Hi, we need an electric, radio-controlled flying wing for first-person camera flights, two metres in span. The customers are contractors who check crops, fences and drains. They fly the aircraft themselves and pay for every repair, so a broken wing has to be changed in a field with one screwdriver, and a flight pack swapped with bare hands. Crews throw it by hand and land it on its belly on wet grass. With its payload on board it should be flying by 9 m/s.

It carries 0.5 kg of extra camera or battery, and weighs no more than 1.9 kg ready to fly without that. It has to stand 4 g turns with the payload, keep full control movement at 20 m/s, and stay up for 24 minutes. Crews already own 11.1 V, 5,000 mAh packs, 145 x 50 x 27 mm and 410 g, with XT60 plugs, and they want about 500 W at full throttle. The forward camera is 19 mm square and needs at least 100 degrees of clear view. The autopilot board is 36 mm square with M3 holes on a 30.5 mm square. In the van nothing may be longer than 1.25 m or wider than 0.9 m.

We expect to sell 3,000 a year. Aim for 120 euros to make it, with motor, speed controller and servos but without pack, radio and video gear. We have printers, a laser, mills, lathes, routers, a vacuum former and a wire bender here. Suppliers do plastics and foam moulding, castings, sheet metal, extrusions, composites, springs, coatings and the usual hobby electronics.

# The design

**What a thrown wing has to lift**

I budget 1,200 g for the airframe with drive and servos, 410 g for the pack and 80 g for video gear, autopilot and fuses: 1,690 g. With the payload that is 2.19 kg, or 21.5 N. The wing has 0.70 m² of area. At a lift coefficient of 0.9 it flies from √(2 × 21.5 / (1.2 × 0.70 × 0.9)) = 7.5 m/s. Whether a crew can throw 2.19 kg that fast, with the motor still stopped, is to be tested. A 4 g turn asks for 86 N.

There is no tail, so the section is reflexed, about 10% thick, and the tips have 2 degrees of washout.

**Solid foam or a hollow shell**

A glass-fibre shell needs about 1.4 m² of skin. At 0.4 kg/m² that is 560 g, plus hours of hand work, and it cracks on landing. Solid bead foam at 28 g a litre fills some 18 litres of wing for about 500 g. It bends before it breaks and can be glued in the field. At 3,000 a year the steam-chest moulds pay, and the cost aim settles it.

Moulding sets the shapes. Pockets open along the mould's draw with draft, generally 2 degrees, and the trailing edge is 3.8 mm thick so that beads fill it. Both fins come from one mould.

**Where to cut two metres**

One piece is too long for the van. Two halves of 1.0 by 0.86 m would fit, but their joint would run through the battery bay and the motor mount, where bending is greatest. I put two joints 380 mm from the middle instead. The centre body is 810 mm wide over its fins, and the longest loose piece is a joiner of 1,117 mm.

**Four g across the joint**

By area each outer panel takes 21 N; I use 24 N at 640 mm from the middle. That gives 24 × 0.26 = 6.2 N m at the joint. At the middle of the aircraft, with the body's own lift, it is 24 × 0.64 + 19 × 0.167 = 18.5 N m.

The main joiner is carbon tube, 12 mm outside and 10 inside, with a section modulus of 88 mm³. Carrying everything alone it sees 211 MPa, against some 500 for wrapped carbon tube. The panel's lift acts about 75 mm behind it, so an 8 mm joiner 70 mm behind takes about all of the upward push; with the joint's whole 6.2 N m it would see 180 MPa. At the middle its sleeve bends with it: together they have 406 mm⁴, and even the whole 18.5 N m gives 18,500 × 5 / 406 = 228 MPa. Both slide in glued sleeves and sockets with 0.2 mm of play.

Farther out an 8 mm spar takes over. Two plywood ribs, 95 mm apart, pass its load to the sockets. At the outer rib the spar carries 3.9 N m, or 114 MPa if the foam gives no help. That rib takes 3.9 / 0.095 + 18 = 59 N, which bends it between the sockets with 0.65 N m: about 5 MPa at the spar's hole, where birch plywood stands some 30. A plywood tongue and one M3 screw keep each panel on, and a plastic cuff lines up the leading edges.

**A propeller behind the camera**

A propeller in the nose would turn in the picture, so it goes at the tail. The camera then looks out through an opening flared at 30 degrees.

The motor is a bought 3548 outrunner of 900 rpm per volt, with a 13 x 6 propeller. With 5 inches of pitch it would take 40 A for 0.38 N m at 8,300 rpm, and 40 × 11.1 = 444 W falls short of the 500 asked. Torque grows about as the pitch, so with 6 inches the motor gives 0.38 × 6 / 5 × (8,100 / 8,300)² = 0.43 N m at 8,100 rpm, or 365 W on the shaft, and takes 40 × 0.43 / 0.38 = 45 A. With 60% efficiency on a 330 mm disc that makes 21 N of static thrust. Two 5 x 11 x 5 ball bearings carry the shaft.

A fresh pack would drive the current up to 45 × (12.6 / 11.1)² = 58 A, and motor, controller and fuse are rated for 50. I therefore take a controller with a current limit and set it to 45 A from the pack. On a fresh pack it then passes on the cube root of 45 / 58, or 92% of the voltage, and the motor carries 45 / 0.92 = 49 A.

The shaft leans 5 degrees, which brings the thrust line down to 3 mm above the chord plane at the balance point. A level shaft would pass 22 mm higher and push the nose down with 21 × 0.022 = 0.46 N m. A 6 mm plywood firewall and two cheeks spread the load into the foam.

The disc reaches about 90 mm below the belly, so a blade stopped upright hits the ground. A 10 inch propeller would still reach 50 mm below it and give only 18 N. I keep the large one, but crews would pay for each broken blade. Before release it must become a folding propeller, whose blades the air lays back once the controller brakes the motor, as trial landings must show. Its yoke on the 8 mm stud, the room for its blades beside the spinner nut and its weight have to be worked out; any weight that it adds at the tail has to be balanced in the nose, since the pack is already fully forward.

The disc also passes the thrower's hand. Every autopilot is therefore set, before its aircraft is sold, to keep the motor stopped until it has sensed the throw and the propeller is clear. For this the board has an accelerometer besides its gyro and barometer. The setting is to be tried first in throws without a propeller, and the height lost meanwhile is to be tested.

**Elevons that do not twist**

At 20 m/s and full throw I estimate 240 Pa × 0.415 × 0.055² m³ × 0.27 = 0.08 N m on each elevon. The servo arm is 13.5 mm and the horn 26 mm, so 42 degrees of servo gives 20 degrees of elevon. The servo then needs 80 × 10.0 / 24.4 = 33 N mm. A 9 g servo gives 60 continuously and 180 at stall.

Each elevon hangs on four pinned hinges. A 4 mm carbon tube under it takes the twist that soft foam would not. A skid beside the linkage reaches 9 mm below the horn.

**Getting the pack far enough forward**

The wing should balance about 390 mm behind the nose, with a margin near 5% of the mean chord. The motor and propeller sit far aft, so the pack starts 56 mm from the nose and the speed controller lies ahead of the spars. The payload has its own strap at 326 mm. With it the pack moves 40 mm aft, and the balance shifts by (0.5 × 64 − 0.41 × 40) / 2.19 = 7 mm.

The receiver and the video transmitter lie in pockets on opposite sides, 258 mm apart. Two inlets under the nose feed cooling air to the bay and the motor. Heavy leads run from the pack through a 50 A fuse and the controller to a slot in the firewall. A cable tie takes the pull on the battery plug. Servo leads run in 4 x 9 mm tunnels to locking plugs at the panel joints.

**A canopy opened by finger**

Screws would need a tool at every pack change. A plywood tongue hooks the canopy's front under the nose, and two quarter-turn studs hold its rear, each drawing it down with 9 N of spring. Clips keep the open studs in the canopy. The light side lids need only magnets.

**Small parts at this volume**

Most flat parts are laser-cut birch plywood, with no tooling. All four panel ribs are alike, and one latch design serves both sides, which helps the cost. Cuffs and latch bezels are moulded ABS; studs and horns are moulded glass-filled nylon, for stiffness. The propeller adapter is turned aluminium. Tubes, servos, hinges and electronics are bought.

**Building and mending**

Sleeves, covers and lock plates are glued into the body first, then the tray and electronics, then the motor on its firewall, then the nose with its camera, then the fins. Each panel is finished with its servo and elevon, plugged in electrically, pushed home and screwed. The canopy serves as the jig for gluing its latch bridge. The controller's limit and the autopilot are set before the propeller, which goes on last.

**Check against the brief**

The model does not yet have the folding propeller, splash guards and waterproof coating needed before release, nor the nose weight to balance that propeller: it still has a fixed 13 x 6 propeller.

- Span: met, 2,000 mm.
- Van: met, 1,117 mm longest and 810 mm widest.
- Mass: 1.69 kg estimated, to be weighed. It depends on holding the foam at 28 g a litre. The folding propeller, nose weight, splash guards and coating may together add no more than 1.9 − 1.69 = 0.21 kg.
- Payload of 0.5 kg: there is a place and a strap; balance to be tested in flight.
- Flying by 9 m/s: 7.5 m/s calculated, to be tested.
- 4 g: tubes and ribs hold on paper; the glue lines in foam, and how the two joiners share the load inside the body, are to be load-tested.
- Control at 20 m/s: 33 N mm needed against 60, on an estimated air load; to be tested.
- 24 minutes: 80% of 5 Ah at 10 A gives 0.4 h, just the time asked. The 10 A must therefore be the mean of the whole flight, and cruise must draw less to make up for the climb; how much less is to be worked out, and the cruise current is to be tested.
- 500 W: 45 × 11.1 = 500 W calculated at full throttle, and up to 45 × 12.6 = 567 W from a fresh pack. The current limit leaves the motor only 1 A below its rating, so both the current and the limit are to be tested.
- Pack, plug, autopilot and camera: met. The tray takes the 145 x 50 x 27 mm pack and its XT60 plug, the 36 mm board sits on M3 stand-offs 30.5 mm apart, and the 19 mm camera has a 19.4 mm pocket.
- Camera view: about 55 degrees each way from the front of the lens, against 50 asked; to be tested, since a lens whose pupil lies deeper sees less.
- Wing change: met, one screw and one plug. Pack change: met, by hand.
- Wet grass: missed by the fixed propeller, otherwise to be tested. Foam and stainless wire suit it, but the vents and the transmitter's heat sink are open underneath. Before release they need splash guards that still pass the cooling air, and the boards a waterproof coating; neither is in the model yet. A blade stopped upright strikes the ground, so propellers are a running cost until they fold.
- 120 euros: not costed. Moulded foam, laser-cut plywood, shared parts and bought tubes serve it; the folding propeller, splash guards, coating and a controller with a current limit do not, and are to be costed with the rest.

design.py (build123d, millimetres) builds the pieces and their assembly, and ends with product, the parts list, where each made piece names the folder of its shop programs. Part 1 of 3:

FILE: design.py
"""X runs to the right wing tip, y forward with the nose at 0, z up from the chord plane.
Foam pieces but the fins are drawn in this frame; left-hand ones are mirrored from the right."""

import math
from functools import cache

from build123d import *


FLIGHT_Z = 72.9  # the chord plane above the lowest point, the propeller's tip
EPO = 0.028  # g/cm3, to which every foam mould is charged
DRAFT = 2  # pockets in foam
SEAM_DRAFT = 1  # faces on which two mouldings meet
GLUE = 0.1  # glue line round tubes and covers
LID_GAP = 0.4

# Skin
TE_T = 3.8  # trailing edge, thick enough to fill
PIVOT = 0.8  # washout turns each section about this part of its chord
AIRFOIL = [  # reflexed, 10% thick: station, upper and lower surface in % of the chord
    (0.6, 1.1, -0.8), (2, 2.2, -1.4), (5, 3.7, -2.2), (10, 5, -2.9), (18, 6.1, -3.3), (28, 6.5, -3.3),
    (40, 6.2, -3), (52, 5.3, -2.4), (64, 3.8, -1.8), (76, 2.2, -1.2), (88, 0.8, -0.6), (100, 0, 0)]
WING = [  # x, leading edge y, trailing edge y, thickness %, rise, washout
    (0, 0, -674, 9, 0, 0), (25, -5, -671, 9, 0, 0), (50, -20, -659, 9, 0, 0), (75, -47, -638, 9.2, 0, 0),
    (100, -87, -622, 9.5, 0, 0), (125, -131, -616, 9.8, 0, 0), (155, -163, -616, 10.5, 0, 0), (195, -193, -620, 10.8, 0, 0),
    (250, -229, -629, 10.6, 0, 0), (315, -267, -641, 10.3, 0, 0), (380, -301, -655, 10, 0, 0), (460, -342, -677, 10, 0, 0.3),
    (550, -386, -703, 10, 0, 0.7), (640, -431, -729, 10, 0, 1), (730, -476, -756, 10, 0, 1.4), (810, -517, -781, 10, 0, 1.7),
    (868, -549, -799, 10, 0, 2), (908, -582, -813, 10, 3, 2), (940, -624, -827, 10, 9, 2), (964, -673, -841, 10, 17, 2),
    (981, -726, -854, 10, 25, 2), (992, -775, -862, 12, 31, 2), (1000, -820, -846, 16, 35, 2)]
HUMP = [  # y, foot x and z, shoulder x and z, crown z, spine half width and height, belly z
    (-12, 24, 4, 14, 8, 10, 5, 0, -5), (-25, 43, 7, 30, 17, 20, 6, 0, -22), (-50, 60, 10, 46, 26, 31, 7, 0, -34),
    (-85, 71, 16, 56, 35, 41, 8, 0, -41), (-130, 80, 22, 63, 43, 50, 8, 1, -44), (-185, 90, 26, 71, 52, 58, 9, 6, -45),
    (-250, 98, 28, 77, 58, 65, 10, 7, -45), (-330, 103, 26, 81, 62, 69, 11, 7, -45), (-410, 102, 20, 80, 64, 70, 12, 7, -43),
    (-480, 96, 13, 73, 64, 69, 13, 7, -39), (-545, 86, 7, 60, 61, 65, 14, 7, -33), (-600, 72, 5, 47, 58, 61, 16, 7, -27),
    (-645, 56, 5, 38, 55, 57, 18, 7, -19), (-686, 36, 5, 32, 51, 53, 21, 7, -8)]
SPINE_FLAT = 0.75  # how far out the control points of the spine's arched top lie, as a share of its half width
TAIL_LIP = [(-672, -1), (-677, 0.4), (-680, 1.8), (-683, 4.5)]  # y, and how far the cowl's round lip is drawn in
JOINT_X = 380
TAIL_Y = -682
NOSE_SEAM = [(160, -119), (80, -183)]

# Canopy and side lids
SEAT_Z = 20  # the ledge on which they lie
CANOPY_NOSE_Y, CANOPY_SIDE = -136, [(86, -175), (101, -330), (91, -480)]
CANOPY_ROOM = [  # y, half width at the ledge and at the roof, roof z
    (-160, 24, 20, 26), (-178, 33, 32, 50), (-225, 33, 32, 53), (-260, 58, 44, 49), (-400, 62, 48, 55), (-445, 44, 38, 56),
    (-500, 44, 38, 55), (-600, 30, 27, 53), (-654, 27, 23, 52), (-690, 25, 18, 51)]
LID = [(80, -266), (191, -326), (191, -381), (80, -381)]
SIDE_POCKET = [(103, -303), (130, -303), (171, -325), (171, -371), (103, -371)]
SIDE_POCKET_Z = -4
SIDE_WAY_Y, SIDE_WAY_Z = -345, 4  # cable way from the bay
VENT_AT, VENT_D = (163, -362), 7  # lets bay air out past the radio gear
SINK_WINDOW, SINK_FLARE = (30, 22), 20  # the video transmitter's fins hang through it into the open air
SINK_PLATE, SINK_FINS = (30, 1.5), (7, 20, 9)  # width and thickness; count, length and height
MAGNETS = [(182, -352), (110, -293)]
MAGNET_D, MAGNET_H = 6, 3

# Bay
BAY = [(56, -172), (68, -260), (68, -412)]
BAY_Z = -28
REAR_BAY = [(68, -400), (68, -486), (52, -535), (24, -548), (24, -630)]
REAR_BAY_Z = -12
TROUGH_X, TROUGH_Z = 25, 2  # round the motor
GRIP_X, GRIP_Y, GRIP_Z = (30, 52), (-445, -365), -32  # finger wells in the belly, for the throw
NOSE_ROOM_Y, NOSE_ROOM = -52, [(31, BAY_Z), (36, BAY_Z + 5), (36, 15), (33, 18.5)]  # x, z
INLET_X, INLET_Z, INLET = 23, -12, (14, 22)  # cooling air
CAMERA_Y, CAMERA_Z, CAMERA, CAMERA_L, LENS_D, LENS_L = -24, -5, 19, 16, 14, 12  # 19 mm micro camera
LENS_FLARE = 30  # of the opening ahead of the lens, which leaves it 55 degrees or more of view each way
PLY = 3
TRAY = [(30, -54), (33, -190), (52, -200), (62, -262), (62, -410)]
TRAY_Z = BAY_Z + PLY
BATTERY, BATTERY_Y, BATTERY_PAD_Y = (50, 145, 27), -56, -130  # 3S 5000 mAh, fully forward; it can go 40 aft
STRAP_Y, STRAP_W, STRAP_T = (-146, -172), 16, 1.2
STRAP_SLOT, STRAP_WAY = 4.5, 8  # a round-ended channel under the tray turns a new strap from slot to slot
PAYLOAD_Y, PAYLOAD_L, PAYLOAD_PAD_X = -326, 60, 19  # behind the pack's way out
TIE_AT, TIE, TIE_W, TIE_T = (47, -242), 8, 3.6, 1.2  # takes the pull of the battery plug
PLATE = [(32, -124), (32, -188), (43, -188), (43, -228)]  # camera plate, whose front is the canopy's tongue
PLATE_HOLE_Y = -202  # in the middle of a well of 66 x 47 x 30, whose roof the owner cuts out for a second camera
PILOT_Y, PILOT, PILOT_HOLES, BOARD_T = -387, 36, 30.5, 1.6  # 30.5 mm autopilot pattern
DAMPER_D, DAMPER_H, DAMPER_STUD = 7, 8, 4.5  # M3 rubber stand-off
PLUG, PLUG_X, PLUG_Y, HEADER_H = (2.6, 7.8, 14), (-7.5, -2.5, 2.5, 7.5), -13, 2.5  # servo plugs, pins at 2.54
PAD = (20, 30, 1.5)  # hook-and-loop tape
ESC, ESC_AT = (30, 64, 11), (46, -360)  # ahead of the spars, for balance
MAIN_FUSE, MAIN_FUSE_AT = (12, 41, 8), (52, -277)
VIDEO_FUSE, VIDEO_FUSE_AT = (7, 20, 7), (35, -295)
BULLET_D, BULLET_L, BULLET_Y, BULLET_X = 5.5, 26, -555, 9
POWER_LEAD = 3.8  # 12 AWG in silicone
RADIO, RADIO_AT = (22, 38, 9), (129, -345)  # receiver on the left, video transmitter on the right
AERIAL, AERIAL_AT = (42, 7, 2.4), (129, -322)  # flat dipoles
XT60, XT60_AT = (16, 32, 8), (-12, -272)  # it lies across the bay

# Spars: y, joiner diameter, how far the socket reaches out
TUBE_Z, TUBE_WALL, TUBE_PLAY = 2, 1, 0.2
MAIN, REAR = (-430, 12, 555), (-500, 8, 520)
JOINER_OVER = 3.5  # into the round end of the socket's bed
SPAR_D, SPAR_FROM, SPAR_TO = 8, (408, -448), (870, -621)
RIB_X, RIB_RIM, RIB_PLAY = (415, 510), 3.2, 0.2  # two ribs hand the spar's load to the sockets
BODY_COVER = [(77, -416), (400, -416), (400, -548), (290, -548), (77, -526)]
PANEL_COVER = [(360, -416), (570, -416), (570, -494), (888, -614), (879, -639), (636, -548), (360, -548)]
TUBE_WAYS = [(-421, -451), (-492, -521)]  # notches in the bay's wall
ROOT_LEAD_Y, LEAD_BEND = -524, 22  # servo lead grooves
TUNNEL, TUNNEL_W, TUNNEL_H = [(295, ROOT_LEAD_Y), (67, -514)], 9, 4  # straight, so that a servo plug can be drawn through
ROOT_PLUG, ROOT_PLUG_X = (30, 8, 3), 358
ROOT_ROOM_X, ROOT_ROOM_W, ROOT_ROOM_Z = 285, 22, -3  # shut in by the panel; it holds the plug and its spare lead
FLAP_SERVO_AT, FLAP_LEAD_Y = (250, -463), -446  # pocket for the optional flap servo, and a tunnel that passes its plug
FLAP_X, SCORE = (118, 352), 1.2  # the optional flaps are only scored

# Panel lock
LOCK_X, LOCK_Y, LOCK_Z = 363, -375, -7
TONGUE, TONGUE_HOLE, LOCK_PLATE = (80, 22), 4, (40, 40)
LOCK_LEAD = 1.5  # lead-in on the tongue's tip and on the plate's edge
TONGUE_TIP, PLATE_EDGE = -TONGUE[1] / 2, JOINT_X - 1 - LOCK_X  # from the screw
NUT_FLANGE, NUT_T, NUT_BARREL, NUT_L, NUT_HOLE = 10, 1, 4.2, 2.8, 4.15  # M3 blind nut
M3_WASHER_T, LOCK_WASHER_T = 0.5, 0.8  # ISO 7089 and DIN 127 B
CUFF_W, CUFF_Y, CUFF_T = 24, -338, 1.2

# Fins
FIN = [  # y, keel z, widest z, top z, half width of the foot and of the blade
    (-442, 15, 21, 26, 2, 1), (-449, 10, 21, 32, 7, 4), (-466, 6, 20, 38, 12, 6), (-495, 2, 17, 47, 17, 7),
    (-530, -1, 14, 62, 21, 7), (-565, -3, 11, 80, 24, 7), (-595, -8, 8, 96, 25, 7), (-625, -19, 6, 105, 25, 7),
    (-655, -20, 5, 107, 22, 7), (-680, -9, 10, 107, 16, 6), (-700, 12, 26, 107, 9, 5), (-725, 46, 58, 107, 5, 4),
    (-750, 77, 86, 107, 3, 3), (-775, 102, 104, 106, 2, 2)]
FIN_SEAT = [(-436, 17), (-592, 3)]  # the slope on which the foot is glued

# Elevons: u runs out along the hinge, v forward, w up
HINGE_AT, HINGE_SWEEP = (JOINT_X, -601, 2.5), 15
ELEVON_X, ELEVON_END_GAP, HINGE_GAP = (409, 810), 2, 1
WING_BEVEL, UPPER_BEVEL, LOWER_BEVEL = 10, 24, 12
HINGES_U, HINGE_D, HINGE_L, HINGE_DIP = (60, 170, 285, 400), 3, 18, 9
HORN_U, HORN_R, HORN_SEAT, HORN_FOOT, HORN_T = 200, 26, -4.5, (36, 26), 1.8
HORN_FOOT_V = -20
TORQUE_D, TORQUE_BORE, TORQUE_V, TORQUE_U = 4, 2.5, -25, (48, 442)  # carbon tube along the elevon, on which the horn sits
SKID_X = 616  # a keel beside the linkage meets the ground before the horn
SKID = [(-2, -558, -656, 13), (-14, -574, -654, 11), (-26, -597, -651, 8), (-36, -624, -647, 4)]  # z, front and rear y, half width
SERVO_V, SERVO_W, ARM_R, ARM_T, SERVO_THROW = 78, -4.5, 13.5, 1.5, 42
ARM_ROOM = 19  # the servo's pocket ahead of its output, into which the pushrod's tail rises at full down throw
ROD_D, ROD_BEND, ROD_STEP, ROD_TAIL, ROD_THREAD, ROD_THREAD_L = 1.8, 3.6, 11, 8, 2, 14  # M2 rolled thread
CLEVIS_L, CLEVIS_FORK, CLEVIS_W, CLEVIS_H, CLEVIS_SLOT, CLEVIS_D, PIN_D = 20, 8, 5, 5, 2.2, 4.8, 1.6  # M2 snap clevis
CLEVIS_SHOULDER, PIN_PLAY = 9.5, 0.15
ROD_L = math.hypot(SERVO_V, HORN_R + SERVO_W - ARM_R)
ROD_SLOPE = math.degrees(math.asin((HORN_R + SERVO_W - ARM_R) / ROD_L))
ROD_END = ROD_L - CLEVIS_FORK - 3

# Micro servo
SERVO_L, SERVO_T, SERVO_UP, SERVO_DOWN, SERVO_AX = 22.8, 12.2, 6.8, 15.9, 6.1
SERVO_EARS, SERVO_EAR_T, SERVO_HOLES, SERVO_BOSS_H, SPLINE_D, SPLINE_H = 32.3, 2.5, 27.8, 4, 4.8, 3
ARM_SCREW_L, ARM_TAP = 4, 4.5  # M2
SPLINE_TOP = SERVO_UP + SERVO_BOSS_H + SPLINE_H
ARM_TOP = SPLINE_TOP + 1.2
SERVO_U = HORN_U - ROD_STEP / 2 - ARM_TOP + ARM_T / 2
SERVO_LEAD_U = SERVO_U - SERVO_DOWN + 4

# Latches
LATCH_X, LATCH_Y, LATCH_Z = 60, -470, 63
BEZEL, BEZEL_T, BEZEL_EAR = (24, 32), 2, 3
CUP_D, CUP_DEPTH, CUP_WALL = 15.2, 11, 2.3
STUD_D, HEAD_D, HEAD_T, GRIP_T, NIB_R = 4, 14.6, 2, 2.4, 8.6
LUG_D, LUG_L, KEY_PLAY, STUD_PUSH = 2.8, 11, 0.4, 1.2  # the stud can be pushed this far past its seat
DETENT, DETENT_D, DETENT_L = 0.6, 3, LUG_L + KEY_PLAY  # a notch under the bridge, into which the spring draws the lugs
CLIP_GROOVE, CLIP_D, CLIP_T, STUD_RISE = 3.2, 7, 0.6, 1  # a DIN 6799 clip lets the open stud rise this far
SPRING_D, SPRING_WIRE, SPRING_COILS, SPRING_L, SPRING_FREE = 14, 1.1, 3, 9, 13.5  # presses with 9 N
HEAD_Z = SPRING_L - CUP_DEPTH + 0.05
NIB_Z = HEAD_Z + HEAD_T / 2
CLIP_Z = -CUP_DEPTH - CUP_WALL - STUD_RISE - CLIP_T
BRIDGE = (158, 26)

# Propeller drive: z runs aft from the motor's mounting face
THRUST_Z, MOTOR_Y, PROP_ANGLE = 25, -644.5, 37
THRUST_TILT = 5  # aims the thrust at the centre of gravity
CROSS_T, CROSS_PCD, CROSS_ARM, CROSS_ROOT, CROSS_BORE = 2.5, 44, 9, 8, 10
MOTOR_HOLES, M3_CLEAR, M3_SINK = (19, 25), 3.4, 6.8  # 35 mm outrunner base, M3
FIREWALL_T = 6
FIREWALL = [(29, -31), (29, -5), (22, 22)]  # across and up from the shaft; cooling air passes over it
CHEEK_Y, CHEEK_Z, TENON, TENON_PLAY = -546, (-6, 19), (-24, -12), 0.2  # two cheeks lead the motor's load into the foam
FIREWALL_FRONT = CROSS_T + FIREWALL_T
AIR_SLOT_R, AIR_SLOT = 13.5, (14, 6)
MOTOR_D, MOTOR_L, SHAFT_D, SHAFT_OUT = 35, 48, 5, 14  # 3548 outrunner
BASE_T, TUBE_D, TUBE_L, BEARING_D, BEARING_W = 5, 13, 38, 11, 5
STATOR_D, STACK, STACK_Z, TEETH, POLES, BELL_ID = 28, 26, 10, 12, 14, 32.6
BELL_TOP, BELL_HUB_D, GRUB_Z = 42.5, 13, 45.4
COLLET_Z, COLLET_HEAD, COLLET_NECK, COLLET_LAND, COLLET_TAPER = 49.5, 11.4, 8.4, 1, 10
COLLET_L, COLLET_BORE_L, SLIT_W, SLIT_L = 34, 18, 0.8, 16  # the slits run 5 past the cone
STUD_M, STUD_PITCH, THREAD_FROM = 8, 1.25, 21  # left-hand, so that the pusher's drag tightens its nut
COLLET_CHAMFER, LEAD_IN = 0.8, 0.3
DRIVE_D, DRIVE_Z, DRIVE_L, DRIVE_CONE, DRIVE_EDGE = 20, 3, 9, (3, 5), 0.4
PROP_D, HUB_D, HUB_L = 330, 20, 11  # 13 inch
PROP_PITCH = 152.4  # 6 inch, which takes 500 W at 11.1 V
BLADE = [  # radius, chord, thickness
    (7, 11, 7), (22, 16, 6), (45, 25, 4.5), (70, 31, 3.6), (95, 33, 3), (120, 32, 2.4), (140, 29, 2), (155, 24, 1.6), (162, 17, 1.3), (PROP_D / 2, 8, 1)]
WASHER_T, DISC_T = 1.6, 0.9  # ISO 7089 M8, and a DIN 2093 disc spring pressed flat
SPINNER_D, SPINNER_L, SPINNER_LAND, SPINNER_TIP, SPINNER_R = 19, 25, 2, 13, 5
SPINNER_DRILL, SPINNER_DEPTH, SPINNER_TAP, TOMMY_D, TOMMY_Z = 6.8, 16, 14, 3, 20.5
PROP_Z = COLLET_Z + DRIVE_Z + DRIVE_L

SIDES = (1, -1)
UP = (Align.CENTER, Align.CENTER, Align.MIN)
HINGE = Location(HINGE_AT, (0, 0, -HINGE_SWEEP))
THRUST = Location((0, MOTOR_Y, THRUST_Z), (90 - THRUST_TILT, 0, 0))
CROSS_HOLES = [(x * CROSS_PCD / 2 * math.sqrt(0.5), y * CROSS_PCD / 2 * math.sqrt(0.5)) for x in SIDES for y in SIDES]
BASE_HOLES = [(s * k * d / 2 * math.sqrt(0.5), s * d / 2 * math.sqrt(0.5)) for k, d in zip(SIDES, MOTOR_HOLES) for s in SIDES]
PILOT_SCREWS = [(x * PILOT_HOLES / 2, PILOT_Y + y * PILOT_HOLES / 2) for x in SIDES for y in SIDES]


def tan(degrees):
    return math.tan(math.radians(degrees))


def left(shape):
    return mirror(shape, Plane.YZ, mode=Mode.PRIVATE)


def both_sides(half):
    """A whole outline from its right half."""
    return [*half, *((-x, y) for x, y in half[::-1])]


def outline(points, radius=0, plane=Plane.XY, grow=0):
    """A polygon with round corners, grown all round."""
    turn = sum(a[0] * b[1] - a[1] * b[0] for a, b in zip(points, [*points[1:], points[0]]))
    with BuildSketch(plane) as sketch:
        Polygon(*(points if turn > 0 else points[::-1]), align=None)
        if radius:
            fillet(sketch.vertices(), radius)
        if grow:
            offset(amount=grow, kind=Kind.INTERSECTION)
    return sketch.sketch


def oblong(x0, x1, y0, y1, radius=0):
    return outline([(x0, y0), (x1, y0), (x1, y1), (x0, y1)], radius)


def disc(x, y, d):
    with BuildSketch() as sketch:
        with Locations((x, y)):
            Circle(d / 2)
    return sketch.sketch


def pocket(sketch, floor, mouth, draft=DRAFT):
    """The room of a pocket, which widens from its floor to its mouth."""
    with BuildPart() as room:
        extrude(sketch.moved(Pos(0, 0, floor)), amount=mouth - floor, taper=-draft)
    return room.part


def double_draft(sketch, height, draft=SEAM_DRAFT):
    """A prism that narrows both ways from its sketch."""
    with BuildPart() as prism:
        extrude(sketch, amount=height, taper=draft)
        mirror(about=Plane(sketch.face()))
    return prism.part


def tube_bed(start, end, d):
    """The round-ended bed of a glued tube."""
    a, b = Vector(*start, TUBE_Z), Vector(*end, TUBE_Z)
    with BuildPart() as bed:
        with BuildSketch(Plane((a + b) / 2, x_dir=b - a, z_dir=(b - a).cross(Vector(0, 0, 1)))) as section:
            SlotCenterToCenter((b - a).length, d + GLUE)
            split(bisect_by=Plane.XZ)
        revolve(axis=Axis(a, b - a))
    return bed.part


# ---------------------------------------------------------------- skin

def faired(rows, count, spread):
    """Rows at even steps on fair curves through the given ones."""
    steps = [math.hypot(b[0] - a[0], spread * math.dist(a[1:], b[1:])) for a, b in zip(rows, rows[1:])]
    rates = [[(v - u) / h for u, v in zip(a, b)] for a, b, h in zip(rows, rows[1:], steps)]
    inner = [[(p * k + q * h) / (h + k) if p * q > 0 else 0 for p, q in zip(a, b)] for a, b, h, k in zip(rates, rates[1:], steps, steps[1:])]
    slopes, out = [rates[0], *inner, rates[-1]], []
    for i in range(count):
        s, k = i * sum(steps) / (count - 1), 0
        while k < len(steps) - 1 and s > steps[k]:
            s, k = s - steps[k], k + 1
        t, h = s / steps[k], steps[k]
        weights = (1 + 2 * t) * (1 - t) ** 2, t * (1 - t) ** 2 * h, t * t * (3 - 2 * t), t * t * (t - 1) * h
        out.append([sum(w * v for w, v in zip(weights, values)) for values in zip(rows[k], slopes[k], rows[k + 1], slopes[k + 1])])
    return out


def wing_row(x):
    return min(faired(WING, 4000, 0.6), key=lambda row: abs(row[0] - x))


def chord_z(row, y):
    _, front, rear, _, rise, washout = row
    return rise + (front - y - PIVOT * (front - rear)) * tan(washout)


def surfaces(row):
    """The upper and the lower curve of a wing section, from the leading edge aft."""
    x, front, rear, thick = row[:4]
    chord, nose, curves = front - rear, Vector(x, front, chord_z(row, front)), []
    steps = [0, *(math.sqrt(station[0] / 100) for station in AIRFOIL)]
    for column, way in ((1, 1), (2, -1)):
        points = []
        for station, step in zip(AIRFOIL, steps[1:]):
            y = front - chord * station[0] / 100
            points.append(Vector(x, y, chord_z(row, y) + chord * station[column] * thick / 1000 + way * step * TE_T / 2))
        first = Vector(0, -tan(DRAFT), way) * abs(points[0].Z - nose.Z) / steps[1]
        last = (points[-1] - points[-2]) / (steps[-1] - steps[-2])
        curves.append(Edge.make_spline([nose, *points], [first, last], parameters=steps, scale=False))
    return curves


def wing_section(row):
    upper, lower = surfaces(row)
    return Face(Wire([upper, Edge.make_line(upper @ 1, lower @ 1), lower]))


def wing_top(x, y):
    upper = surfaces(wing_row(x))[0]
    return min((upper @ (k / 400) for k in range(401)), key=lambda p: abs(p.Y - y)).Z


def arches(y, half, crest=None):
    """A section across y from the control points of its right half's curves, keel first."""
    curves = [*half, *([crest] if crest else []), *([(-x, z) for x, z in curve[::-1]] for curve in half[::-1])]
    return Face(Wire([Edge.make_bezier(*((x, y, z) for x, z in curve)) for curve in curves]))


def hump_section(y, foot, foot_z, shoulder, shoulder_z, crown, spine, ridge, belly):
    crest = crown + (1 - SPINE_FLAT) * spine * (crown - shoulder_z) / (shoulder - spine) + 4 / 3 * ridge
    wide = foot + 1 + foot_z / 6
    bilge = [(0, belly), (0.8 * wide, belly), (0.93 * wide, 0.8 * belly), (wide, 0)]
    chine = [(wide, 0), (wide - 0.4, 0.6 * foot_z), (foot, foot_z)]
    flank = [(foot, foot_z), *[(shoulder, shoulder_z)] * 3, (spine, crown)]
    return arches(y, [bilge, chine, flank], [(spine, crown), (SPINE_FLAT * spine, crest), (-SPINE_FLAT * spine, crest), (-spine, crown)])


def fin_section(y, keel, mid, top, foot, blade):
    high = top - mid
    bilge = [(0, keel), (0.6 * foot, keel), (0.97 * foot, (keel + mid) / 2), (foot, mid)]
    flare = [(foot, mid), (0.95 * foot, mid + 0.2 * high), (0.1 * foot + 0.9 * blade, mid + 0.12 * high), (0.95 * blade, mid + 0.55 * high)]
    edge = [flare[-1], (0.8 * blade, mid + 0.8 * high), (0.7 * blade, top), (0, top)]
    return arches(y, [bilge, flare, edge])


def tail_lip():
    """What is taken off the cowl's rim to round it."""
    rows, sections = faired(HUMP, 1500, 0.5), []
    for y, inset in TAIL_LIP:
        _, foot, foot_z, shoulder, shoulder_z, crown, spine, ridge, belly = min(rows, key=lambda row: abs(row[0] - y))
        sections.append(hump_section(y, foot - inset, foot_z, shoulder - inset, shoulder_z - inset, crown - inset / 3, spine - inset / 3, ridge - inset / 2, belly + inset))
    with BuildPart() as lip:
        extrude(oblong(-80, 80, TAIL_Y - 0.5, TAIL_LIP[0][0] - 0.5), amount=80, both=True)
        loft(sections, mode=Mode.SUBTRACT)
    return lip.part


def panel_rows():
    return faired([row for row in WING if row[0] > JOINT_X - 100], 27, 0.6)


@cache
def centre_skin():
    """Blended wing and hump, of which nose, body, canopy, lids and covers are parts."""
    half = [row for row in WING if row[0] < JOINT_X + 100]
    with BuildPart() as skin:
        loft([wing_section(row) for row in faired([(-row[0], *row[1:]) for row in half[:0:-1]] + half, 37, 0.6)])
        loft([hump_section(*row) for row in faired(HUMP, 28, 0.5)])
        add(double_draft(oblong(-JOINT_X - 50, JOINT_X + 50, TAIL_Y, 50), 100), mode=Mode.INTERSECT)
        add(tail_lip(), mode=Mode.SUBTRACT)
    return skin.part


@cache
def panel_skin():
    with BuildPart() as skin:
        loft([wing_section(row) for row in panel_rows()])
    return skin.part


@cache
def panel_blank():
    """The right panel's outside, with its skid."""
    with BuildPart() as blank:
        for z, front, rear, half in SKID:
            with BuildSketch(Plane.XY.offset(z)):
                with Locations((SKID_X, (front + rear) / 2)):
                    Ellipse(half, (front - rear) / 2)
        loft()
        add(panel_skin())
        add(panel_bounds(), mode=Mode.INTERSECT)
    return blank.part


@cache
def body_bounds():
    """Between the panel joints and behind the nose seam."""
    return double_draft(outline(both_sides([(JOINT_X, TAIL_Y - 40), (JOINT_X, NOSE_SEAM[0][1]), *NOSE_SEAM])), 100)


@cache
def panel_bounds():
    return double_draft(oblong(JOINT_X, 1100, -950, -200), 100)


# ---------------------------------------------------------------- rooms in the foam

def canopy_outline(grow=0):
    (front_x, front_y), _, (rear_x, rear_y) = CANOPY_SIDE
    with BuildSketch() as sketch:
        with BuildLine():
            ThreePointArc((front_x, front_y), (0, CANOPY_NOSE_Y), (-front_x, front_y))
            for side in SIDES:
                ThreePointArc(*((side * x, y) for x, y in CANOPY_SIDE))
            Polyline(*both_sides([(rear_x, rear_y), (rear_x - 1, TAIL_Y - 40)]))
        make_face()
        if grow:
            offset(amount=grow, kind=Kind.INTERSECTION)
    return sketch.sketch


def lid_outline():
    with BuildSketch() as sketch:
        add(outline(LID, 8))
        add(canopy_outline(1.4), mode=Mode.SUBTRACT)
        fillet(sketch.vertices().sort_by(Axis.X)[:2], 3)
    return sketch.sketch


def cover_plug(points, grow=0):
    return pocket(outline(points, 6, grow=grow), TUBE_Z, -60)


def firewall_outline(grow=0):
    return outline(both_sides(FIREWALL), 3, grow=grow)


def firewall_span():
    """The foremost and the aftmost y of the leaning firewall, and its lowest z."""
    corners = [(THRUST * Pos(0, up, -ahead)).position for _, up in FIREWALL for ahead in (CROSS_T, FIREWALL_FRONT)]
    return max(p.Y for p in corners), min(p.Y for p in corners), min(p.Z for p in corners)


def firewall_slot(mouth):
    """A slot whose floor and leaning front wall carry the firewall."""
    (wide, low), (front, rear, floor) = FIREWALL[0], firewall_span()
    with BuildPart() as slot:
        add(pocket(oblong(-wide - 0.5, wide + 0.5, rear, front), floor - 1, mouth, 0.5))
        with Locations(THRUST * Pos(0, low, -FIREWALL_FRONT)):
            Box(4 * wide, 4 * wide, 3 * FIREWALL_T, align=(Align.CENTER, Align.MIN, Align.MIN), mode=Mode.INTERSECT)
    return slot.part


def strap_way(span):
    """The section of the channel under a strap that passes through the tray, span apart."""
    with BuildSketch() as section:
        with Locations((0, BAY_Z)):
            SlotOverall(span + 2 * STRAP_SLOT - 1, 2 * STRAP_WAY)
    return section.sketch


def payload_strap_way():
    half = STRAP_W / 2 + 2
    with BuildPart() as channel:
        extrude(Plane.YZ * Pos(PAYLOAD_Y, 0) * strap_way(PAYLOAD_L), amount=2 * half, both=True)
        add(pocket(oblong(-half, half, PAYLOAD_Y - PAYLOAD_L, PAYLOAD_Y + PAYLOAD_L), BAY_Z - STRAP_WAY - 1, BAY_Z + 2), mode=Mode.INTERSECT)
    return channel.part


@cache
def under_fin():
    """All below the fin's sloping seat, in the fin's frame."""
    (y0, z0), (y1, z1) = FIN_SEAT
    return double_draft(outline([(y0, z0), (y1, z1), (y1, -40), (y0, -40)], plane=Plane.YZ), 40)


@cache
def fin_room():
    """The socket that body and panel form between them for the fin's foot."""
    rows = [row for row in FIN if row[0] > TAIL_Y]
    sections = []
    for z, play in ((-14, 0.3), (34, 1.2)):
        half = [(row[4] + play, row[0], z) for row in rows[:0:-1]]
        rim = Edge.make_spline([*half, (0, rows[0][0] + 1 + play, z), *((-x, y, z) for x, y, z in half[::-1])])
        sections.append(Face(Wire([rim, Edge.make_line(rim @ 1, rim @ 0)])))
    with BuildPart() as room:
        loft(sections)
        add(under_fin(), mode=Mode.SUBTRACT)
    return Pos(JOINT_X, 0, 0) * room.part


def hinge_y(x):
    return HINGE_AT[1] - (x - HINGE_AT[0]) * tan(HINGE_SWEEP)


def flap_score():
    """A vee groove along the optional flap's hinge and down its inner end."""
    inner, outer = FLAP_X
    hinge = [(x, hinge_y(x), SCORE) for x in (inner, 170, 260, outer + 8)]
    end = [(inner - 7, -616, 0.2), (inner - 6, -605, SCORE), hinge[0]]  # runs out at the trailing edge
    with BuildPart() as score:
        for run, across in ((end, Vector(1, 0, 0)), (hinge, Vector(0, 1, 0))):
            roots = [Vector(x, y, wing_top(x, y) - depth) for x, y, depth in run]
            loft([Face(Wire.make_polygon([p, p + across * 5 + (0, 0, 4), p - across * 5 + (0, 0, 4)])) for p in roots], ruled=True)
    return score.part


def lead_way(floor, mouth):
    """The way of the servo's lead through the right panel, wide enough for its plug."""
    with BuildSketch() as sketch:
        with BuildLine():
            FilletPolyline(*panel_lead_path(), radius=LEAD_BEND)
            offset(amount=TUNNEL_W / 2, side=Side.BOTH)
        make_face()
    face = sketch.face()
    return pocket(face if face.normal_at().Z > 0 else -face, floor, mouth)


def tunnel_y(x):
    (x0, y0), (x1, y1) = TUNNEL
    return y0 + (y1 - y0) * (x - x0) / (x1 - x0)


def tunnel_outline(inner, outer):
    return outline([(x, tunnel_y(x) + edge * TUNNEL_W / 2) for x, edge in ((inner, 1), (outer, 1), (outer, -1), (inner, -1))])


def panel_lead_path():
    servo = (HINGE * Pos(SERVO_LEAD_U, SERVO_V, 0)).position
    return [(JOINT_X - 10, ROOT_LEAD_Y), (servo.X + (ROOT_LEAD_Y - servo.Y) * tan(HINGE_SWEEP), ROOT_LEAD_Y), (servo.X, servo.Y)]


def spar_y(x):
    (x0, y0), (x1, y1) = SPAR_FROM, SPAR_TO
    return y0 + (y1 - y0) * (x - x0) / (x1 - x0)


def rib_outline(grow=0):
    """In y and z: it runs round both sockets."""
    with BuildSketch() as sketch:
        with BuildLine():
            ends = [(y, d / 2 + TUBE_WALL + RIB_RIM + grow) for y, d, _ in (MAIN, REAR)]
            lean = math.degrees(math.asin((ends[0][1] - ends[1][1]) / (MAIN[0] - REAR[0])))
            front = CenterArc((ends[0][0], TUBE_Z), ends[0][1], -90 - lean, 180 + 2 * lean)
            rear = CenterArc((ends[1][0], TUBE_Z), ends[1][1], 90 + lean, 180 - 2 * lean)
            Line(front @ 1, rear @ 0)
            Line(rear @ 1, front @ 0)
        make_face()
    return sketch.sketch


def rib_bed(x):
    half = PLY / 2 + 2 * GLUE
    with BuildPart() as bed:
        extrude(Plane.YZ.offset(x) * rib_outline(GLUE), amount=PLY, both=True)
        add(double_draft(Pos(0, 0, TUBE_Z) * oblong(x - half, x + half, REAR[0] - 20, MAIN[0] + 20), 20, 0.6), mode=Mode.INTERSECT)
    return bed.part


def sleeve_bed(joiner, start, end):
    y, d, _ = joiner
    return tube_bed((start, y), (end, y), d + 2 * TUBE_WALL)


@cache
def body_rooms_above():
    """What opens upward in the centre body."""
    top = SEAT_Z + 8
    side = [
        pocket(outline(LID, 8, grow=LID_GAP), SEAT_Z, 70),
        pocket(outline(SIDE_POCKET, 6), SIDE_POCKET_Z, top),
        pocket(oblong(FIREWALL[0][0] - 9, FIREWALL[0][0], firewall_span()[1] + 3, REAR_BAY[2][1]), CHEEK_Z[0], top, 0.5),  # seat of the cheek
        pocket(oblong(60, 110, SIDE_WAY_Y - 8, SIDE_WAY_Y + 8), SIDE_WAY_Z, top),
        *(pocket(disc(x, y, MAGNET_D + GLUE), SEAT_Z - MAGNET_H, top, 1) for x, y in MAGNETS),
        *(pocket(oblong(50, BODY_COVER[0][0] + 2.5, y1, y0), TUBE_Z - 8, top) for y0, y1 in TUBE_WAYS),
        fin_room(),
        flap_score()]
    tie_x, tie_y = TIE_AT
    return [
        pocket(canopy_outline(LID_GAP), SEAT_Z, 90),
        pocket(outline(both_sides(BAY), 5), BAY_Z, top),
        pocket(outline(both_sides(REAR_BAY), 5, grow=-0.2), REAR_BAY_Z, top),
        pocket(oblong(1 - TROUGH_X, TROUGH_X - 1, TAIL_Y - 10, REAR_BAY[-1][1] + 10), TROUGH_Z, top),
        firewall_slot(top),
        pocket(oblong(-BRIDGE[0] / 2 - 0.3, BRIDGE[0] / 2 + 0.3, LATCH_Y - BRIDGE[1] / 2 - 0.3, LATCH_Y + BRIDGE[1] / 2 + 0.3), SEAT_Z - PLY, top),
        *(pocket(disc(hand * VENT_AT[0], VENT_AT[1], VENT_D), -26, SIDE_POCKET_Z + 1) for hand in SIDES),
        payload_strap_way(),
        pocket(oblong(tie_x - TIE, tie_x + TIE, tie_y - TIE_W, tie_y + TIE_W, 2), BAY_Z - 4, BAY_Z + 5),
        pocket(oblong(-21, 21, PILOT_Y - 21, PILOT_Y + 21, 4), BAY_Z - 4, BAY_Z + 5),
        *side, *map(left, side)]


@cache
def body_rooms_below():
    """What opens downward in the centre body."""
    plate = LOCK_PLATE[1] / 2 + 0.3
    side = [
        cover_plug(BODY_COVER, GLUE),
        *(sleeve_bed(joiner, BODY_COVER[0][0] - 2, JOINT_X + 10) for joiner in (MAIN, REAR)),
        pocket(oblong(*GRIP_X, *GRIP_Y, 10), GRIP_Z, -50, 4 * DRAFT),
        pocket(oblong(JOINT_X - LOCK_PLATE[0] - 1.3, JOINT_X + 10, LOCK_Y - plate, LOCK_Y + plate, 3), LOCK_Z + PLY, -20),
        pocket(disc(LOCK_X, LOCK_Y, NUT_FLANGE + 1), LOCK_Z + PLY + 3, LOCK_Z)]
    (x, y), (long, wide) = RADIO_AT, SINK_WINDOW
    window = pocket(oblong(x - long / 2, x + long / 2, y - wide / 2, y + wide / 2, 1), SIDE_POCKET_Z + 1, -22, SINK_FLARE)
    return [*side, *map(left, side), window]


def panel_beds():
    return [*(sleeve_bed(joiner, JOINT_X - 10, joiner[2]) for joiner in (MAIN, REAR)), tube_bed(SPAR_FROM, SPAR_TO, SPAR_D), *map(rib_bed, RIB_X)]


def panel_cover_rooms():
    """Beds for tubes and ribs, and the tunnel for the servo's lead."""
    return [*panel_beds(), lead_way(TUBE_Z - TUNNEL_H, TUBE_Z + 3)]


def servo_outline():
    """The servo as it lies, with room for its arm and the pushrod's tail to swing: u, v from its output."""
    rear, ear = SERVO_AX - SERVO_L - 0.3, (SERVO_EARS - SERVO_L) / 2
    with BuildSketch() as sketch:
        add(oblong(-SERVO_DOWN - 0.3, ARM_TOP, rear, SERVO_AX + 0.3))
        add(oblong(-0.5, SERVO_EAR_T + 0.5, rear - ear, SERVO_AX + ear + 0.3))
        add(oblong(SERVO_UP, ARM_TOP + 5, rear, ARM_ROOM))
    return sketch.sketch


def elevon_room():
    """The panel's cut-out, whose front wall leans away below the hinge."""
    high, end = 20, ELEVON_X[1] + ELEVON_END_GAP
    lean, draft = high * tan(WING_BEVEL), high * tan(SEAM_DRAFT)
    with BuildPart() as room:
        along = [(HINGE_GAP / 2 - lean, high), (HINGE_GAP / 2 + lean, -high), (-100, -high), (-100, high)]
        extrude(outline(along, plane=Plane(HINGE * Plane.YZ.location)), amount=600, both=True)
        across = [(JOINT_X - 12, -high), (end + draft, -high), (end - draft, high), (JOINT_X - 10, high)]
        extrude(outline(across, plane=Plane.XZ), amount=900, mode=Mode.INTERSECT)
    return room.part


@cache
def panel_rooms_below():
    """What opens downward in the right panel."""
    tongue = TONGUE[1] / 2 + 0.3
    return [
        cover_plug(PANEL_COVER, GLUE),
        *panel_beds(),
        HINGE * Pos(SERVO_U, SERVO_V, 0) * pocket(servo_outline(), SERVO_W + SERVO_T / 2, -20),
        lead_way(TUBE_Z, -20),
        pocket(oblong(JOINT_X - 10, LOCK_X - TONGUE[1] / 2 + TONGUE[0] + 0.3, LOCK_Y - tongue, LOCK_Y + tongue, 3), LOCK_Z, -20),
        elevon_room()]


def hinge_places(way):
    """Frames whose z runs along the hinge points' legs, into the panel (1) or the elevon (-1)."""
    return [HINGE * Location((u, 0, 0), (-way * (90 + HINGE_DIP), 0, 0)) for u in HINGES_U]


def hinge_holes(way):
    with BuildPart() as holes:
        with Locations(*(place * Pos(0, 0, -1) for place in hinge_places(way))):
            Cylinder((HINGE_D + GLUE) / 2, HINGE_L + 2, align=UP)
    return holes.part


@cache
def elevon_bounds():
    high = 20
    draft = high * tan(SEAM_DRAFT)
    (x0, x1), z, nose = ELEVON_X, HINGE_AT[2], -HINGE_GAP / 2
    with BuildPart() as bounds:
        along = [(nose, 0), (nose - high * tan(UPPER_BEVEL), high), (-100, high), (-100, -high), (nose - high * tan(LOWER_BEVEL), -high)]
        extrude(outline(along, plane=Plane(HINGE * Plane.YZ.location)), amount=600, both=True)
        across = [(x0, z - 1), (x0 + draft, z - high), (x1 - draft, z - high), (x1, z - 1), (x1 - draft, z + high - 1), (x0 + draft, z + high - 1)]
        extrude(outline(across, plane=Plane.XZ), amount=900, mode=Mode.INTERSECT)
    return bounds.part


def elevon_rooms_below():
    """The horn's recess and the groove for the torque tube."""
    (u, v), r = (size / 2 + 0.4 for size in HORN_FOOT), (TORQUE_D + GLUE) / 2
    with BuildPart() as groove:
        with BuildSketch(Plane.YZ.offset(TORQUE_U[0] - 1)):
            with BuildLine():
                bed = CenterArc((TORQUE_V, HORN_SEAT), r, DRAFT, 180 - 2 * DRAFT)
                Polyline(bed @ 1, bed @ 1 + (bed % 1) * TORQUE_D * 2, bed @ 0 - (bed % 0) * TORQUE_D * 2, bed @ 0)
            make_face()
        extrude(amount=TORQUE_U[1] - TORQUE_U[0] + 2)
    return [HINGE * pocket(oblong(HORN_U - u, HORN_U + u, HORN_FOOT_V - v, HORN_FOOT_V + v, 0.5), HORN_SEAT, -12), HINGE * groove.part]


def latch_hole():
    with BuildPart() as hole:
        add(pocket(bezel_outline(0.3), 0, 25))
        add(pocket(disc(0, 0, CUP_D + 2 * CUP_WALL + 0.3), -CUP_DEPTH - CUP_WALL - 0.3, 1))
        add(pocket(disc(0, 0, LUG_L + 1.5), SEAT_Z - LATCH_Z - 2, 0, 1))
    return hole.part


@cache
def canopy_rooms_above():
    return [Pos(side * LATCH_X, LATCH_Y, LATCH_Z) * latch_hole() for side in SIDES]


@cache
def canopy_rooms_below():
    """The hollow over the bay and the motor, a slot for the firewall, and a way to each latch's clip."""
    low, (front, rear, _) = SEAT_Z - 3, firewall_span()
    with BuildPart() as hollow:
        sections = []
        for y, wide, narrow, roof in CANOPY_ROOM:
            sections.append(arches(y, [[(0, low), (wide, low)], [(wide, low), *[(narrow, roof)] * 4, (0, roof)]]))
        loft(sections, ruled=True)
    with BuildPart() as slot:
        add(pocket(oblong(-40, 40, rear + 1.5, front + 0.3), THRUST_Z + FIREWALL[-1][1] + 2, low - 1, 1))
        extrude(THRUST * firewall_outline(0.6), amount=20, both=True, mode=Mode.INTERSECT)
    clip_way = pocket(oblong(LATCH_X / 2, LATCH_X, LATCH_Y - CLIP_D / 2 - 1, LATCH_Y + CLIP_D / 2 + 1), LATCH_Z - CUP_DEPTH - CUP_WALL + 0.2, low - 1, 1)
    return [hollow.part, slot.part, clip_way, left(clip_way)]


def along_nose(sketch, floor, mouth, draft=DRAFT):
    """A pocket along y, from a sketch in x and z."""
    return Rot(90, 0, 0) * pocket(sketch, -floor, -mouth, draft)


@cache
def nose_rooms_behind():
    """The canopy's recess, the battery's room with the channel for its straps, and the camera's pocket."""
    camera = CAMERA / 2 + 0.2
    recess = pocket(canopy_outline(LID_GAP), SEAT_Z, 90, DRAFT + SEAM_DRAFT)
    return [
        recess.rotate(Axis((0, CANOPY_NOSE_Y, SEAT_Z), (1, 0, 0)), SEAM_DRAFT),
        along_nose(outline(both_sides(NOSE_ROOM)), NOSE_ROOM_Y, -205, 1.5),
        along_nose(strap_way(BATTERY[0]), STRAP_Y[0] + STRAP_W / 2 + 3, -205, 1),
        along_nose(oblong(-camera, camera, CAMERA_Z - camera, CAMERA_Z + camera, 1), CAMERA_Y, NOSE_ROOM_Y - 5, 1)]


@cache
def nose_rooms_ahead():
    """The lens opening and two air inlets under the nose."""
    with BuildSketch() as inlet:
        with Locations((INLET_X, INLET_Z)):
            SlotOverall(*INLET[::-1], rotation=90)
    right = along_nose(inlet.sketch, NOSE_ROOM_Y - 2, 8, 1.5)
    r, rim = LENS_D / 2 + 0.3, CAMERA_Y + LENS_L - 1
    with BuildPart() as opening:
        with BuildSketch(Plane.XY.offset(CAMERA_Z)):
            Polygon((0, CAMERA_Y - 2), (r, CAMERA_Y - 2), (r + LENS_L * tan(DRAFT), rim), (r + (8 - rim) * tan(LENS_FLARE), 8), (0, 8), align=None)
        revolve(axis=Axis((0, 0, CAMERA_Z), (0, 1, 0)))
    return [opening.part, right, left(right)]


def lid_rooms_below():
    return [pocket(disc(x, y, MAGNET_D + GLUE), SEAT_Z + MAGNET_H, SEAT_Z - 2, 1) for x, y in MAGNETS]


@cache
def body_cover_rooms():
    """Beds for the sleeves, lead grooves, the root plug's room and the flap servo's window."""
    x, y = FLAP_SERVO_AT
    inner = BODY_COVER[0][0] - 10
    return [
        *(sleeve_bed(joiner, inner, JOINT_X + 10) for joiner in (MAIN, REAR)),
        pocket(tunnel_outline(inner, TUNNEL[0][0]), TUBE_Z - TUNNEL_H, TUBE_Z + 3),
        pocket(oblong(ROOT_ROOM_X, JOINT_X + 10, ROOT_LEAD_Y - ROOT_ROOM_W / 2, ROOT_LEAD_Y + ROOT_ROOM_W / 2, 3), ROOT_ROOM_Z, TUBE_Z + 3),
        pocket(oblong(inner, x, FLAP_LEAD_Y - TUNNEL_W / 2, FLAP_LEAD_Y + TUNNEL_W / 2), TUBE_Z - TUNNEL_H, TUBE_Z + 3),
        pocket(oblong(x - 18, x + 18, y - 17, y + 22, 3), -20, TUBE_Z + 3)]


# ---------------------------------------------------------------- foam mouldings

@cache
def make_centre_body():
    with BuildPart() as body:
        add(centre_skin())
        add(body_bounds(), mode=Mode.INTERSECT)
        add(body_rooms_above(), mode=Mode.SUBTRACT)
        add(body_rooms_below(), mode=Mode.SUBTRACT)
    return body.part


@cache
def make_nose():
    with BuildPart() as nose:
        add(centre_skin())
        extrude(oblong(-NOSE_SEAM[0][0], NOSE_SEAM[0][0], NOSE_SEAM[1][1] - 12, 20), amount=95, both=True, mode=Mode.INTERSECT)
        add(body_bounds(), mode=Mode.SUBTRACT)
        add(nose_rooms_behind(), mode=Mode.SUBTRACT)
        add(nose_rooms_ahead(), mode=Mode.SUBTRACT)
    return nose.part


@cache
def canopy_plug():
    return pocket(canopy_outline(), SEAT_Z, 90)


@cache
def make_canopy():
    with BuildPart() as canopy:
        add(centre_skin())
        add(canopy_plug(), mode=Mode.INTERSECT)
        add(canopy_rooms_below(), mode=Mode.SUBTRACT)
        add(canopy_rooms_above(), mode=Mode.SUBTRACT)
    return canopy.part


def lid_plug():
    return pocket(lid_outline(), SEAT_Z, 60)


@cache
def make_right_lid():
    with BuildPart() as lid:
        add(centre_skin())
        add(lid_plug(), mode=Mode.INTERSECT)
        add(lid_rooms_below(), mode=Mode.SUBTRACT)
    return lid.part


def make_left_lid():
    return left(make_right_lid())


@cache
def make_right_body_cover():
    with BuildPart() as cover:
        add(centre_skin())
        add(cover_plug(BODY_COVER), mode=Mode.INTERSECT)
        add(body_bounds(), mode=Mode.INTERSECT)
        add(body_cover_rooms(), mode=Mode.SUBTRACT)
    return cover.part


def make_left_body_cover():
    return left(make_right_body_cover())


@cache
def make_right_panel():
    with BuildPart() as panel:
        add(panel_blank())
        add(panel_rooms_below(), mode=Mode.SUBTRACT)
        add(fin_room(), mode=Mode.SUBTRACT)
        add(hinge_holes(1), mode=Mode.SUBTRACT)
    return panel.part


def make_left_panel():
    return left(make_right_panel())


@cache
def make_right_panel_cover():
    with BuildPart() as cover:
        add(panel_skin())
        add(cover_plug(PANEL_COVER), mode=Mode.INTERSECT)
        add(panel_bounds(), mode=Mode.INTERSECT)
        add(panel_cover_rooms(), mode=Mode.SUBTRACT)
    return cover.part


def make_left_panel_cover():
    return left(make_right_panel_cover())


@cache
def make_right_elevon():
    with BuildPart() as elevon:
        add(panel_skin())
        add(elevon_bounds(), mode=Mode.INTERSECT)
        add(elevon_rooms_below(), mode=Mode.SUBTRACT)
        add(hinge_holes(-1), mode=Mode.SUBTRACT)
    return elevon.part


def make_left_elevon():
    return left(make_right_elevon())


@cache
def make_fin():
    with BuildPart() as fin:
        loft([fin_section(*row) for row in faired(FIN, 20, 0.5)])
        add(under_fin(), mode=Mode.SUBTRACT)
    return fin.part


# ---------------------------------------------------------------- plywood

def keyhole():
    with BuildSketch() as sketch:
        Circle((STUD_D + KEY_PLAY) / 2 + 0.1)
        RectangleRounded(LUG_L + 2 * KEY_PLAY, LUG_D + KEY_PLAY, 0.5)
    return sketch.sketch


def make_tray():
    def slot_at(span):
        return (span + STRAP_SLOT) / 2 - 0.9

    with BuildPart() as tray:
        with BuildSketch():
            add(outline(both_sides(TRAY), 4))
            with Locations(*[(side * slot_at(BATTERY[0]), y) for side in SIDES for y in STRAP_Y]):
                RectangleRounded(STRAP_SLOT, STRAP_W + 3, 1, mode=Mode.SUBTRACT)
            with Locations(*[(0, PAYLOAD_Y + side * slot_at(PAYLOAD_L)) for side in SIDES]):
                RectangleRounded(STRAP_W + 3, STRAP_SLOT, 1, mode=Mode.SUBTRACT)
            with Locations(*[(TIE_AT[0] + side * slot_at(TIE), TIE_AT[1]) for side in SIDES]):
                RectangleRounded(STRAP_SLOT, TIE_W + 2, 0.5, mode=Mode.SUBTRACT)
            with Locations(*PILOT_SCREWS):
                Circle(NUT_HOLE / 2, mode=Mode.SUBTRACT)
            with Locations((0, -88), (0, -220)):  # lightening holes
                RectangleRounded(30, 40, 8, mode=Mode.SUBTRACT)
            with Locations((-45, -320), (-45, -376)):
                RectangleRounded(20, 46, 8, mode=Mode.SUBTRACT)
        extrude(amount=PLY)
    return tray.part


def make_panel_rib():
    """Drawn in y and z. The spar passes aslant through one of its two oblong holes, so that all four ribs are alike."""
    slope = abs(spar_y(1) - spar_y(0))
    with BuildPart() as rib:
        with BuildSketch():
            add(rib_outline())
            for y, d, _ in (MAIN, REAR):
                add(disc(y, TUBE_Z, d + 2 * TUBE_WALL + RIB_PLAY), mode=Mode.SUBTRACT)
            with Locations(*[(spar_y(x), TUBE_Z) for x in RIB_X]):
                SlotOverall(SPAR_D * math.hypot(1, slope) + PLY * slope + RIB_PLAY, SPAR_D + RIB_PLAY, mode=Mode.SUBTRACT)
        extrude(amount=PLY)
    return rib.part


def make_firewall():
    with BuildPart() as firewall:
        with BuildSketch():
            add(firewall_outline())
            with Locations(*[(side * FIREWALL[0][0], sum(TENON) / 2) for side in SIDES]):
                Rectangle(2 * PLY, TENON[1] - TENON[0] + TENON_PLAY, mode=Mode.SUBTRACT)
            Circle(CROSS_BORE / 2 + 1, mode=Mode.SUBTRACT)
            with Locations(*CROSS_HOLES):
                Circle(NUT_HOLE / 2, mode=Mode.SUBTRACT)
            with PolarLocations(AIR_SLOT_R, 4):  # cooling air; the lowest takes the motor's leads
                SlotOverall(*AIR_SLOT, rotation=90, mode=Mode.SUBTRACT)
        extrude(amount=FIREWALL_T)
    return firewall.part


def make_motor_cheek():
    """Drawn in y and z. Its slanted end sets the firewall's lean."""
    thrust = Location((MOTOR_Y, THRUST_Z), -THRUST_TILT)
    with BuildPart() as cheek:
        with BuildSketch() as side:
            add(oblong(MOTOR_Y, CHEEK_Y, *CHEEK_Z))
            fillet(side.vertices().group_by(Axis.X)[-1], 4)
            add(thrust * oblong(-FIREWALL_FRONT, FIREWALL_FRONT, 2 * FIREWALL[0][1], 0), mode=Mode.SUBTRACT)
            add(thrust * oblong(CROSS_T, FIREWALL_FRONT + 1, *TENON))
        extrude(amount=PLY)
    return cheek.part


def latch_bridge_blank():
    with BuildPart() as blank:
        with BuildSketch():
            RectangleRounded(*BRIDGE, 2)
            with Locations(*[(side * LATCH_X, 0) for side in SIDES]):
                add(keyhole(), mode=Mode.SUBTRACT)
        extrude(amount=PLY)
    return blank.part

def make_latch_bridge():
    with BuildPart() as notch:
        with BuildSketch():
            SlotCenterToCenter(DETENT_L, DETENT_D, rotation=90)
            split(bisect_by=Plane.YZ)
        revolve(axis=Axis.Y)
    with BuildPart() as bridge:
        add(latch_bridge_blank())
        with Locations(*[(side * LATCH_X, 0, DETENT - DETENT_D / 2) for side in SIDES]):
            add(notch.part, mode=Mode.SUBTRACT)
    return bridge.part


def make_camera_plate():
    with BuildPart() as plate:
        with BuildSketch():
            add(outline(both_sides(PLATE), 5))
            with Locations((0, PLATE_HOLE_Y)):
                Circle(3.3, mode=Mode.SUBTRACT)  # 1/4-20 camera screw
                with GridLocations(32, 0, 2, 1):
                    SlotOverall(STRAP_W + 4, PLY, rotation=90, mode=Mode.SUBTRACT)
        extrude(amount=PLY)
    return plate.part


def lead_in(x, z, inward, upward):
    """The wedge that a lead-in takes off the edge along y at x, z."""
    with BuildPart() as wedge:
        corners = [(-1, -1), (LOCK_LEAD + 1, -1), (-1, LOCK_LEAD + 1)]
        extrude(outline([(x + inward * a, z + upward * b) for a, b in corners], plane=Plane.XZ), amount=LOCK_PLATE[1], both=True)
    return wedge.part


def lock_tongue_blank():
    length, wide = TONGUE
    with BuildPart() as blank:
        with BuildSketch():
            with Locations(((length - wide) / 2, 0)):
                RectangleRounded(length, wide, 4)
            Circle(TONGUE_HOLE / 2, mode=Mode.SUBTRACT)
        extrude(amount=PLY)
    return blank.part


def make_lock_tongue():
    with BuildPart() as tongue:
        add(lock_tongue_blank())
        add(lead_in(TONGUE_TIP, PLY, 1, -1), mode=Mode.SUBTRACT)
    return tongue.part


def lock_plate_blank():
    with BuildPart() as blank:
        with BuildSketch():
            with Locations((PLATE_EDGE - LOCK_PLATE[0] / 2, 0)):
                RectangleRounded(*LOCK_PLATE, 4)
            Circle(NUT_HOLE / 2, mode=Mode.SUBTRACT)
        extrude(amount=PLY)
    return blank.part


def make_lock_plate():
    with BuildPart() as plate:
        add(lock_plate_blank())
        add(lead_in(PLATE_EDGE, 0, -1, 1), mode=Mode.SUBTRACT)
    return plate.part


# ---------------------------------------------------------------- plastic fittings

def cuff_form(stand_off):
    """The leading edge at the joint, grown by stand_off."""
    sections = []
    for x in (JOINT_X - CUFF_W, JOINT_X, JOINT_X + CUFF_W):
        upper, lower = surfaces(wing_row(x))
        steps = (0.25, 0.17, 0.1, 0.05, 0.022, 0.008)
        points = [upper @ t + (upper % t).cross(Vector(-stand_off, 0, 0)) * -1 for t in steps]
        points += [upper @ 0 + (0, stand_off, 0), *(lower @ t + (lower % t).cross(Vector(-stand_off, 0, 0)) for t in steps[::-1])]
        rim = Edge.make_spline(points)
        sections.append(Face(Wire([rim, Edge.make_line(rim @ 1, rim @ 0)])))
    with BuildPart() as form:
        loft(sections)
    return form.part


def cuff_bounds():
    return along_nose(oblong(JOINT_X - CUFF_W / 2 + 1, JOINT_X + CUFF_W / 2 - 1, -40, 40), CUFF_Y + 55, CUFF_Y, 1)


@cache
def make_right_cuff():
    with BuildPart() as cuff:
        add(cuff_form(GLUE + CUFF_T))
        add(cuff_bounds(), mode=Mode.INTERSECT)
        add(cuff_form(GLUE), mode=Mode.SUBTRACT)
    return cuff.part


def make_left_cuff():
    return left(make_right_cuff())


def bezel_outline(grow=0):
    """An oval with an ear at each end."""
    x, y, ear = BEZEL[0] / 2 + grow, BEZEL[1] / 2, BEZEL_EAR + grow
    with BuildSketch() as sketch:
        with BuildLine():
            for side in SIDES:
                ThreePointArc((side * ear, -side * y), (side * x, 0), (side * ear, side * y))
                ThreePointArc((side * ear, side * y), (0, side * (y + ear)), (-side * ear, side * y))
        make_face()
    return sketch.sketch


def make_latch_bezel():
    with BuildPart() as bezel:
        extrude(bezel_outline(), amount=BEZEL_T, taper=DRAFT)
        with Locations((0, 0, -CUP_DEPTH - CUP_WALL)):
            Cone(CUP_D / 2 + CUP_WALL - 0.1, CUP_D / 2 + CUP_WALL + 0.1, CUP_DEPTH + CUP_WALL, align=UP)
        with Locations((0, 0, -CUP_DEPTH)):
            Cone(CUP_D / 2 - 0.1, CUP_D / 2 + 0.1, CUP_DEPTH + BEZEL_T, align=UP, mode=Mode.SUBTRACT)
        corners = [edge for edge in bezel.edges().filter_by(GeomType.CIRCLE) if edge.is_closed and -CUP_DEPTH - 0.1 < edge.arc_center.Z < 0.1]
        fillet(corners, 0.4)
        extrude(keyhole(), amount=-2 * CUP_DEPTH, mode=Mode.SUBTRACT)
        with BuildSketch(Plane.XY.offset(NIB_Z - STUD_PUSH)):  # the quarter in which the stud's nib runs
            Circle(NIB_R + 0.3)
            with Locations((GRIP_T / 2, -GRIP_T / 2)):
                Rectangle(2 * NIB_R, 2 * NIB_R, align=(Align.MAX, Align.MIN), mode=Mode.INTERSECT)
        extrude(amount=3 * BEZEL_T, taper=-0.6, mode=Mode.SUBTRACT)
    return bezel.part


def make_latch_stud():
    lug_z = SEAT_Z - PLY + DETENT - LATCH_Z - LUG_D / 2
    r, top, cone = STUD_D / 2, HEAD_Z + HEAD_T, 0.25
    with BuildPart() as stud:
        with BuildSketch(Plane.YZ):
            Polygon((0, lug_z - 3.5), (0.6, lug_z - 3.5), (r, lug_z - 1.5), (r, HEAD_Z - cone), (HEAD_D / 2, HEAD_Z), (HEAD_D / 2, top), (0, top + cone), align=None)
        revolve(axis=Axis.Z)
        with BuildSketch(Plane.YZ):  # finger grip, one end of which is the nib
            Polygon((0.5 - HEAD_D / 2, NIB_Z), (NIB_R, NIB_Z), (NIB_R, BEZEL_T + 0.5), (4, BEZEL_T + 2.5), (-4, BEZEL_T + 2.5), (0.5 - HEAD_D / 2, BEZEL_T + 0.5), align=None)
        extrude(amount=GRIP_T / 2, both=True)
        with Locations(Location((0, 0, lug_z), (90, 0, 0))):
            Cylinder(LUG_D / 2, LUG_L)  # bayonet lugs
        with Locations((0, 0, CLIP_Z - 0.02)):
            add(make_ring(CLIP_GROOVE, CLIP_D, CLIP_T + 0.05), mode=Mode.SUBTRACT)
    return stud.part


def make_horn():
    """Drawn in the hinge's frame, with the blade in the plane x = 0."""
    (wide, long), tip = HORN_FOOT, 3.4
    front, rear = HORN_FOOT_V + long / 2, HORN_FOOT_V - long / 2
    seat, halves = (TORQUE_D + GLUE / 2) / 2, [Location((0, TORQUE_V, HORN_SEAT), (0, 90 * side, 0)) for side in SIDES]
    with BuildPart() as horn:
        with Locations(*halves):  # saddle for the torque tube
            Cone(seat + HORN_T, seat + HORN_T - wide / 2 * tan(0.6), wide / 2, align=UP)
        split(bisect_by=Plane.XY.offset(HORN_SEAT - HORN_T / 2), keep=Keep.BOTTOM)
        add(double_draft(outline([(front, HORN_SEAT), (rear, HORN_SEAT), (rear, HORN_SEAT - HORN_T), (front, HORN_SEAT - HORN_T)], plane=Plane.YZ), wide / 2, 0.6))
        with BuildSketch(Plane.YZ):
            Polygon((front - 1, HORN_SEAT - 1), (rear + 2, HORN_SEAT - 1), (-0.7 * tip, -HORN_R - 0.7 * tip), (0.9 * tip, -HORN_R + 0.4 * tip), align=None)
            with Locations((0, -HORN_R)):
                Circle(tip)
            with Locations((0, -HORN_R), (-3.5, 5 - HORN_R)):
                Circle((PIN_D + PIN_PLAY) / 2, mode=Mode.SUBTRACT)
        extrude(amount=HORN_T / 2, both=True)
        with Locations(*halves):
            Cone(seat, seat + wide * tan(0.6), wide, align=UP, mode=Mode.SUBTRACT)
    return horn.part
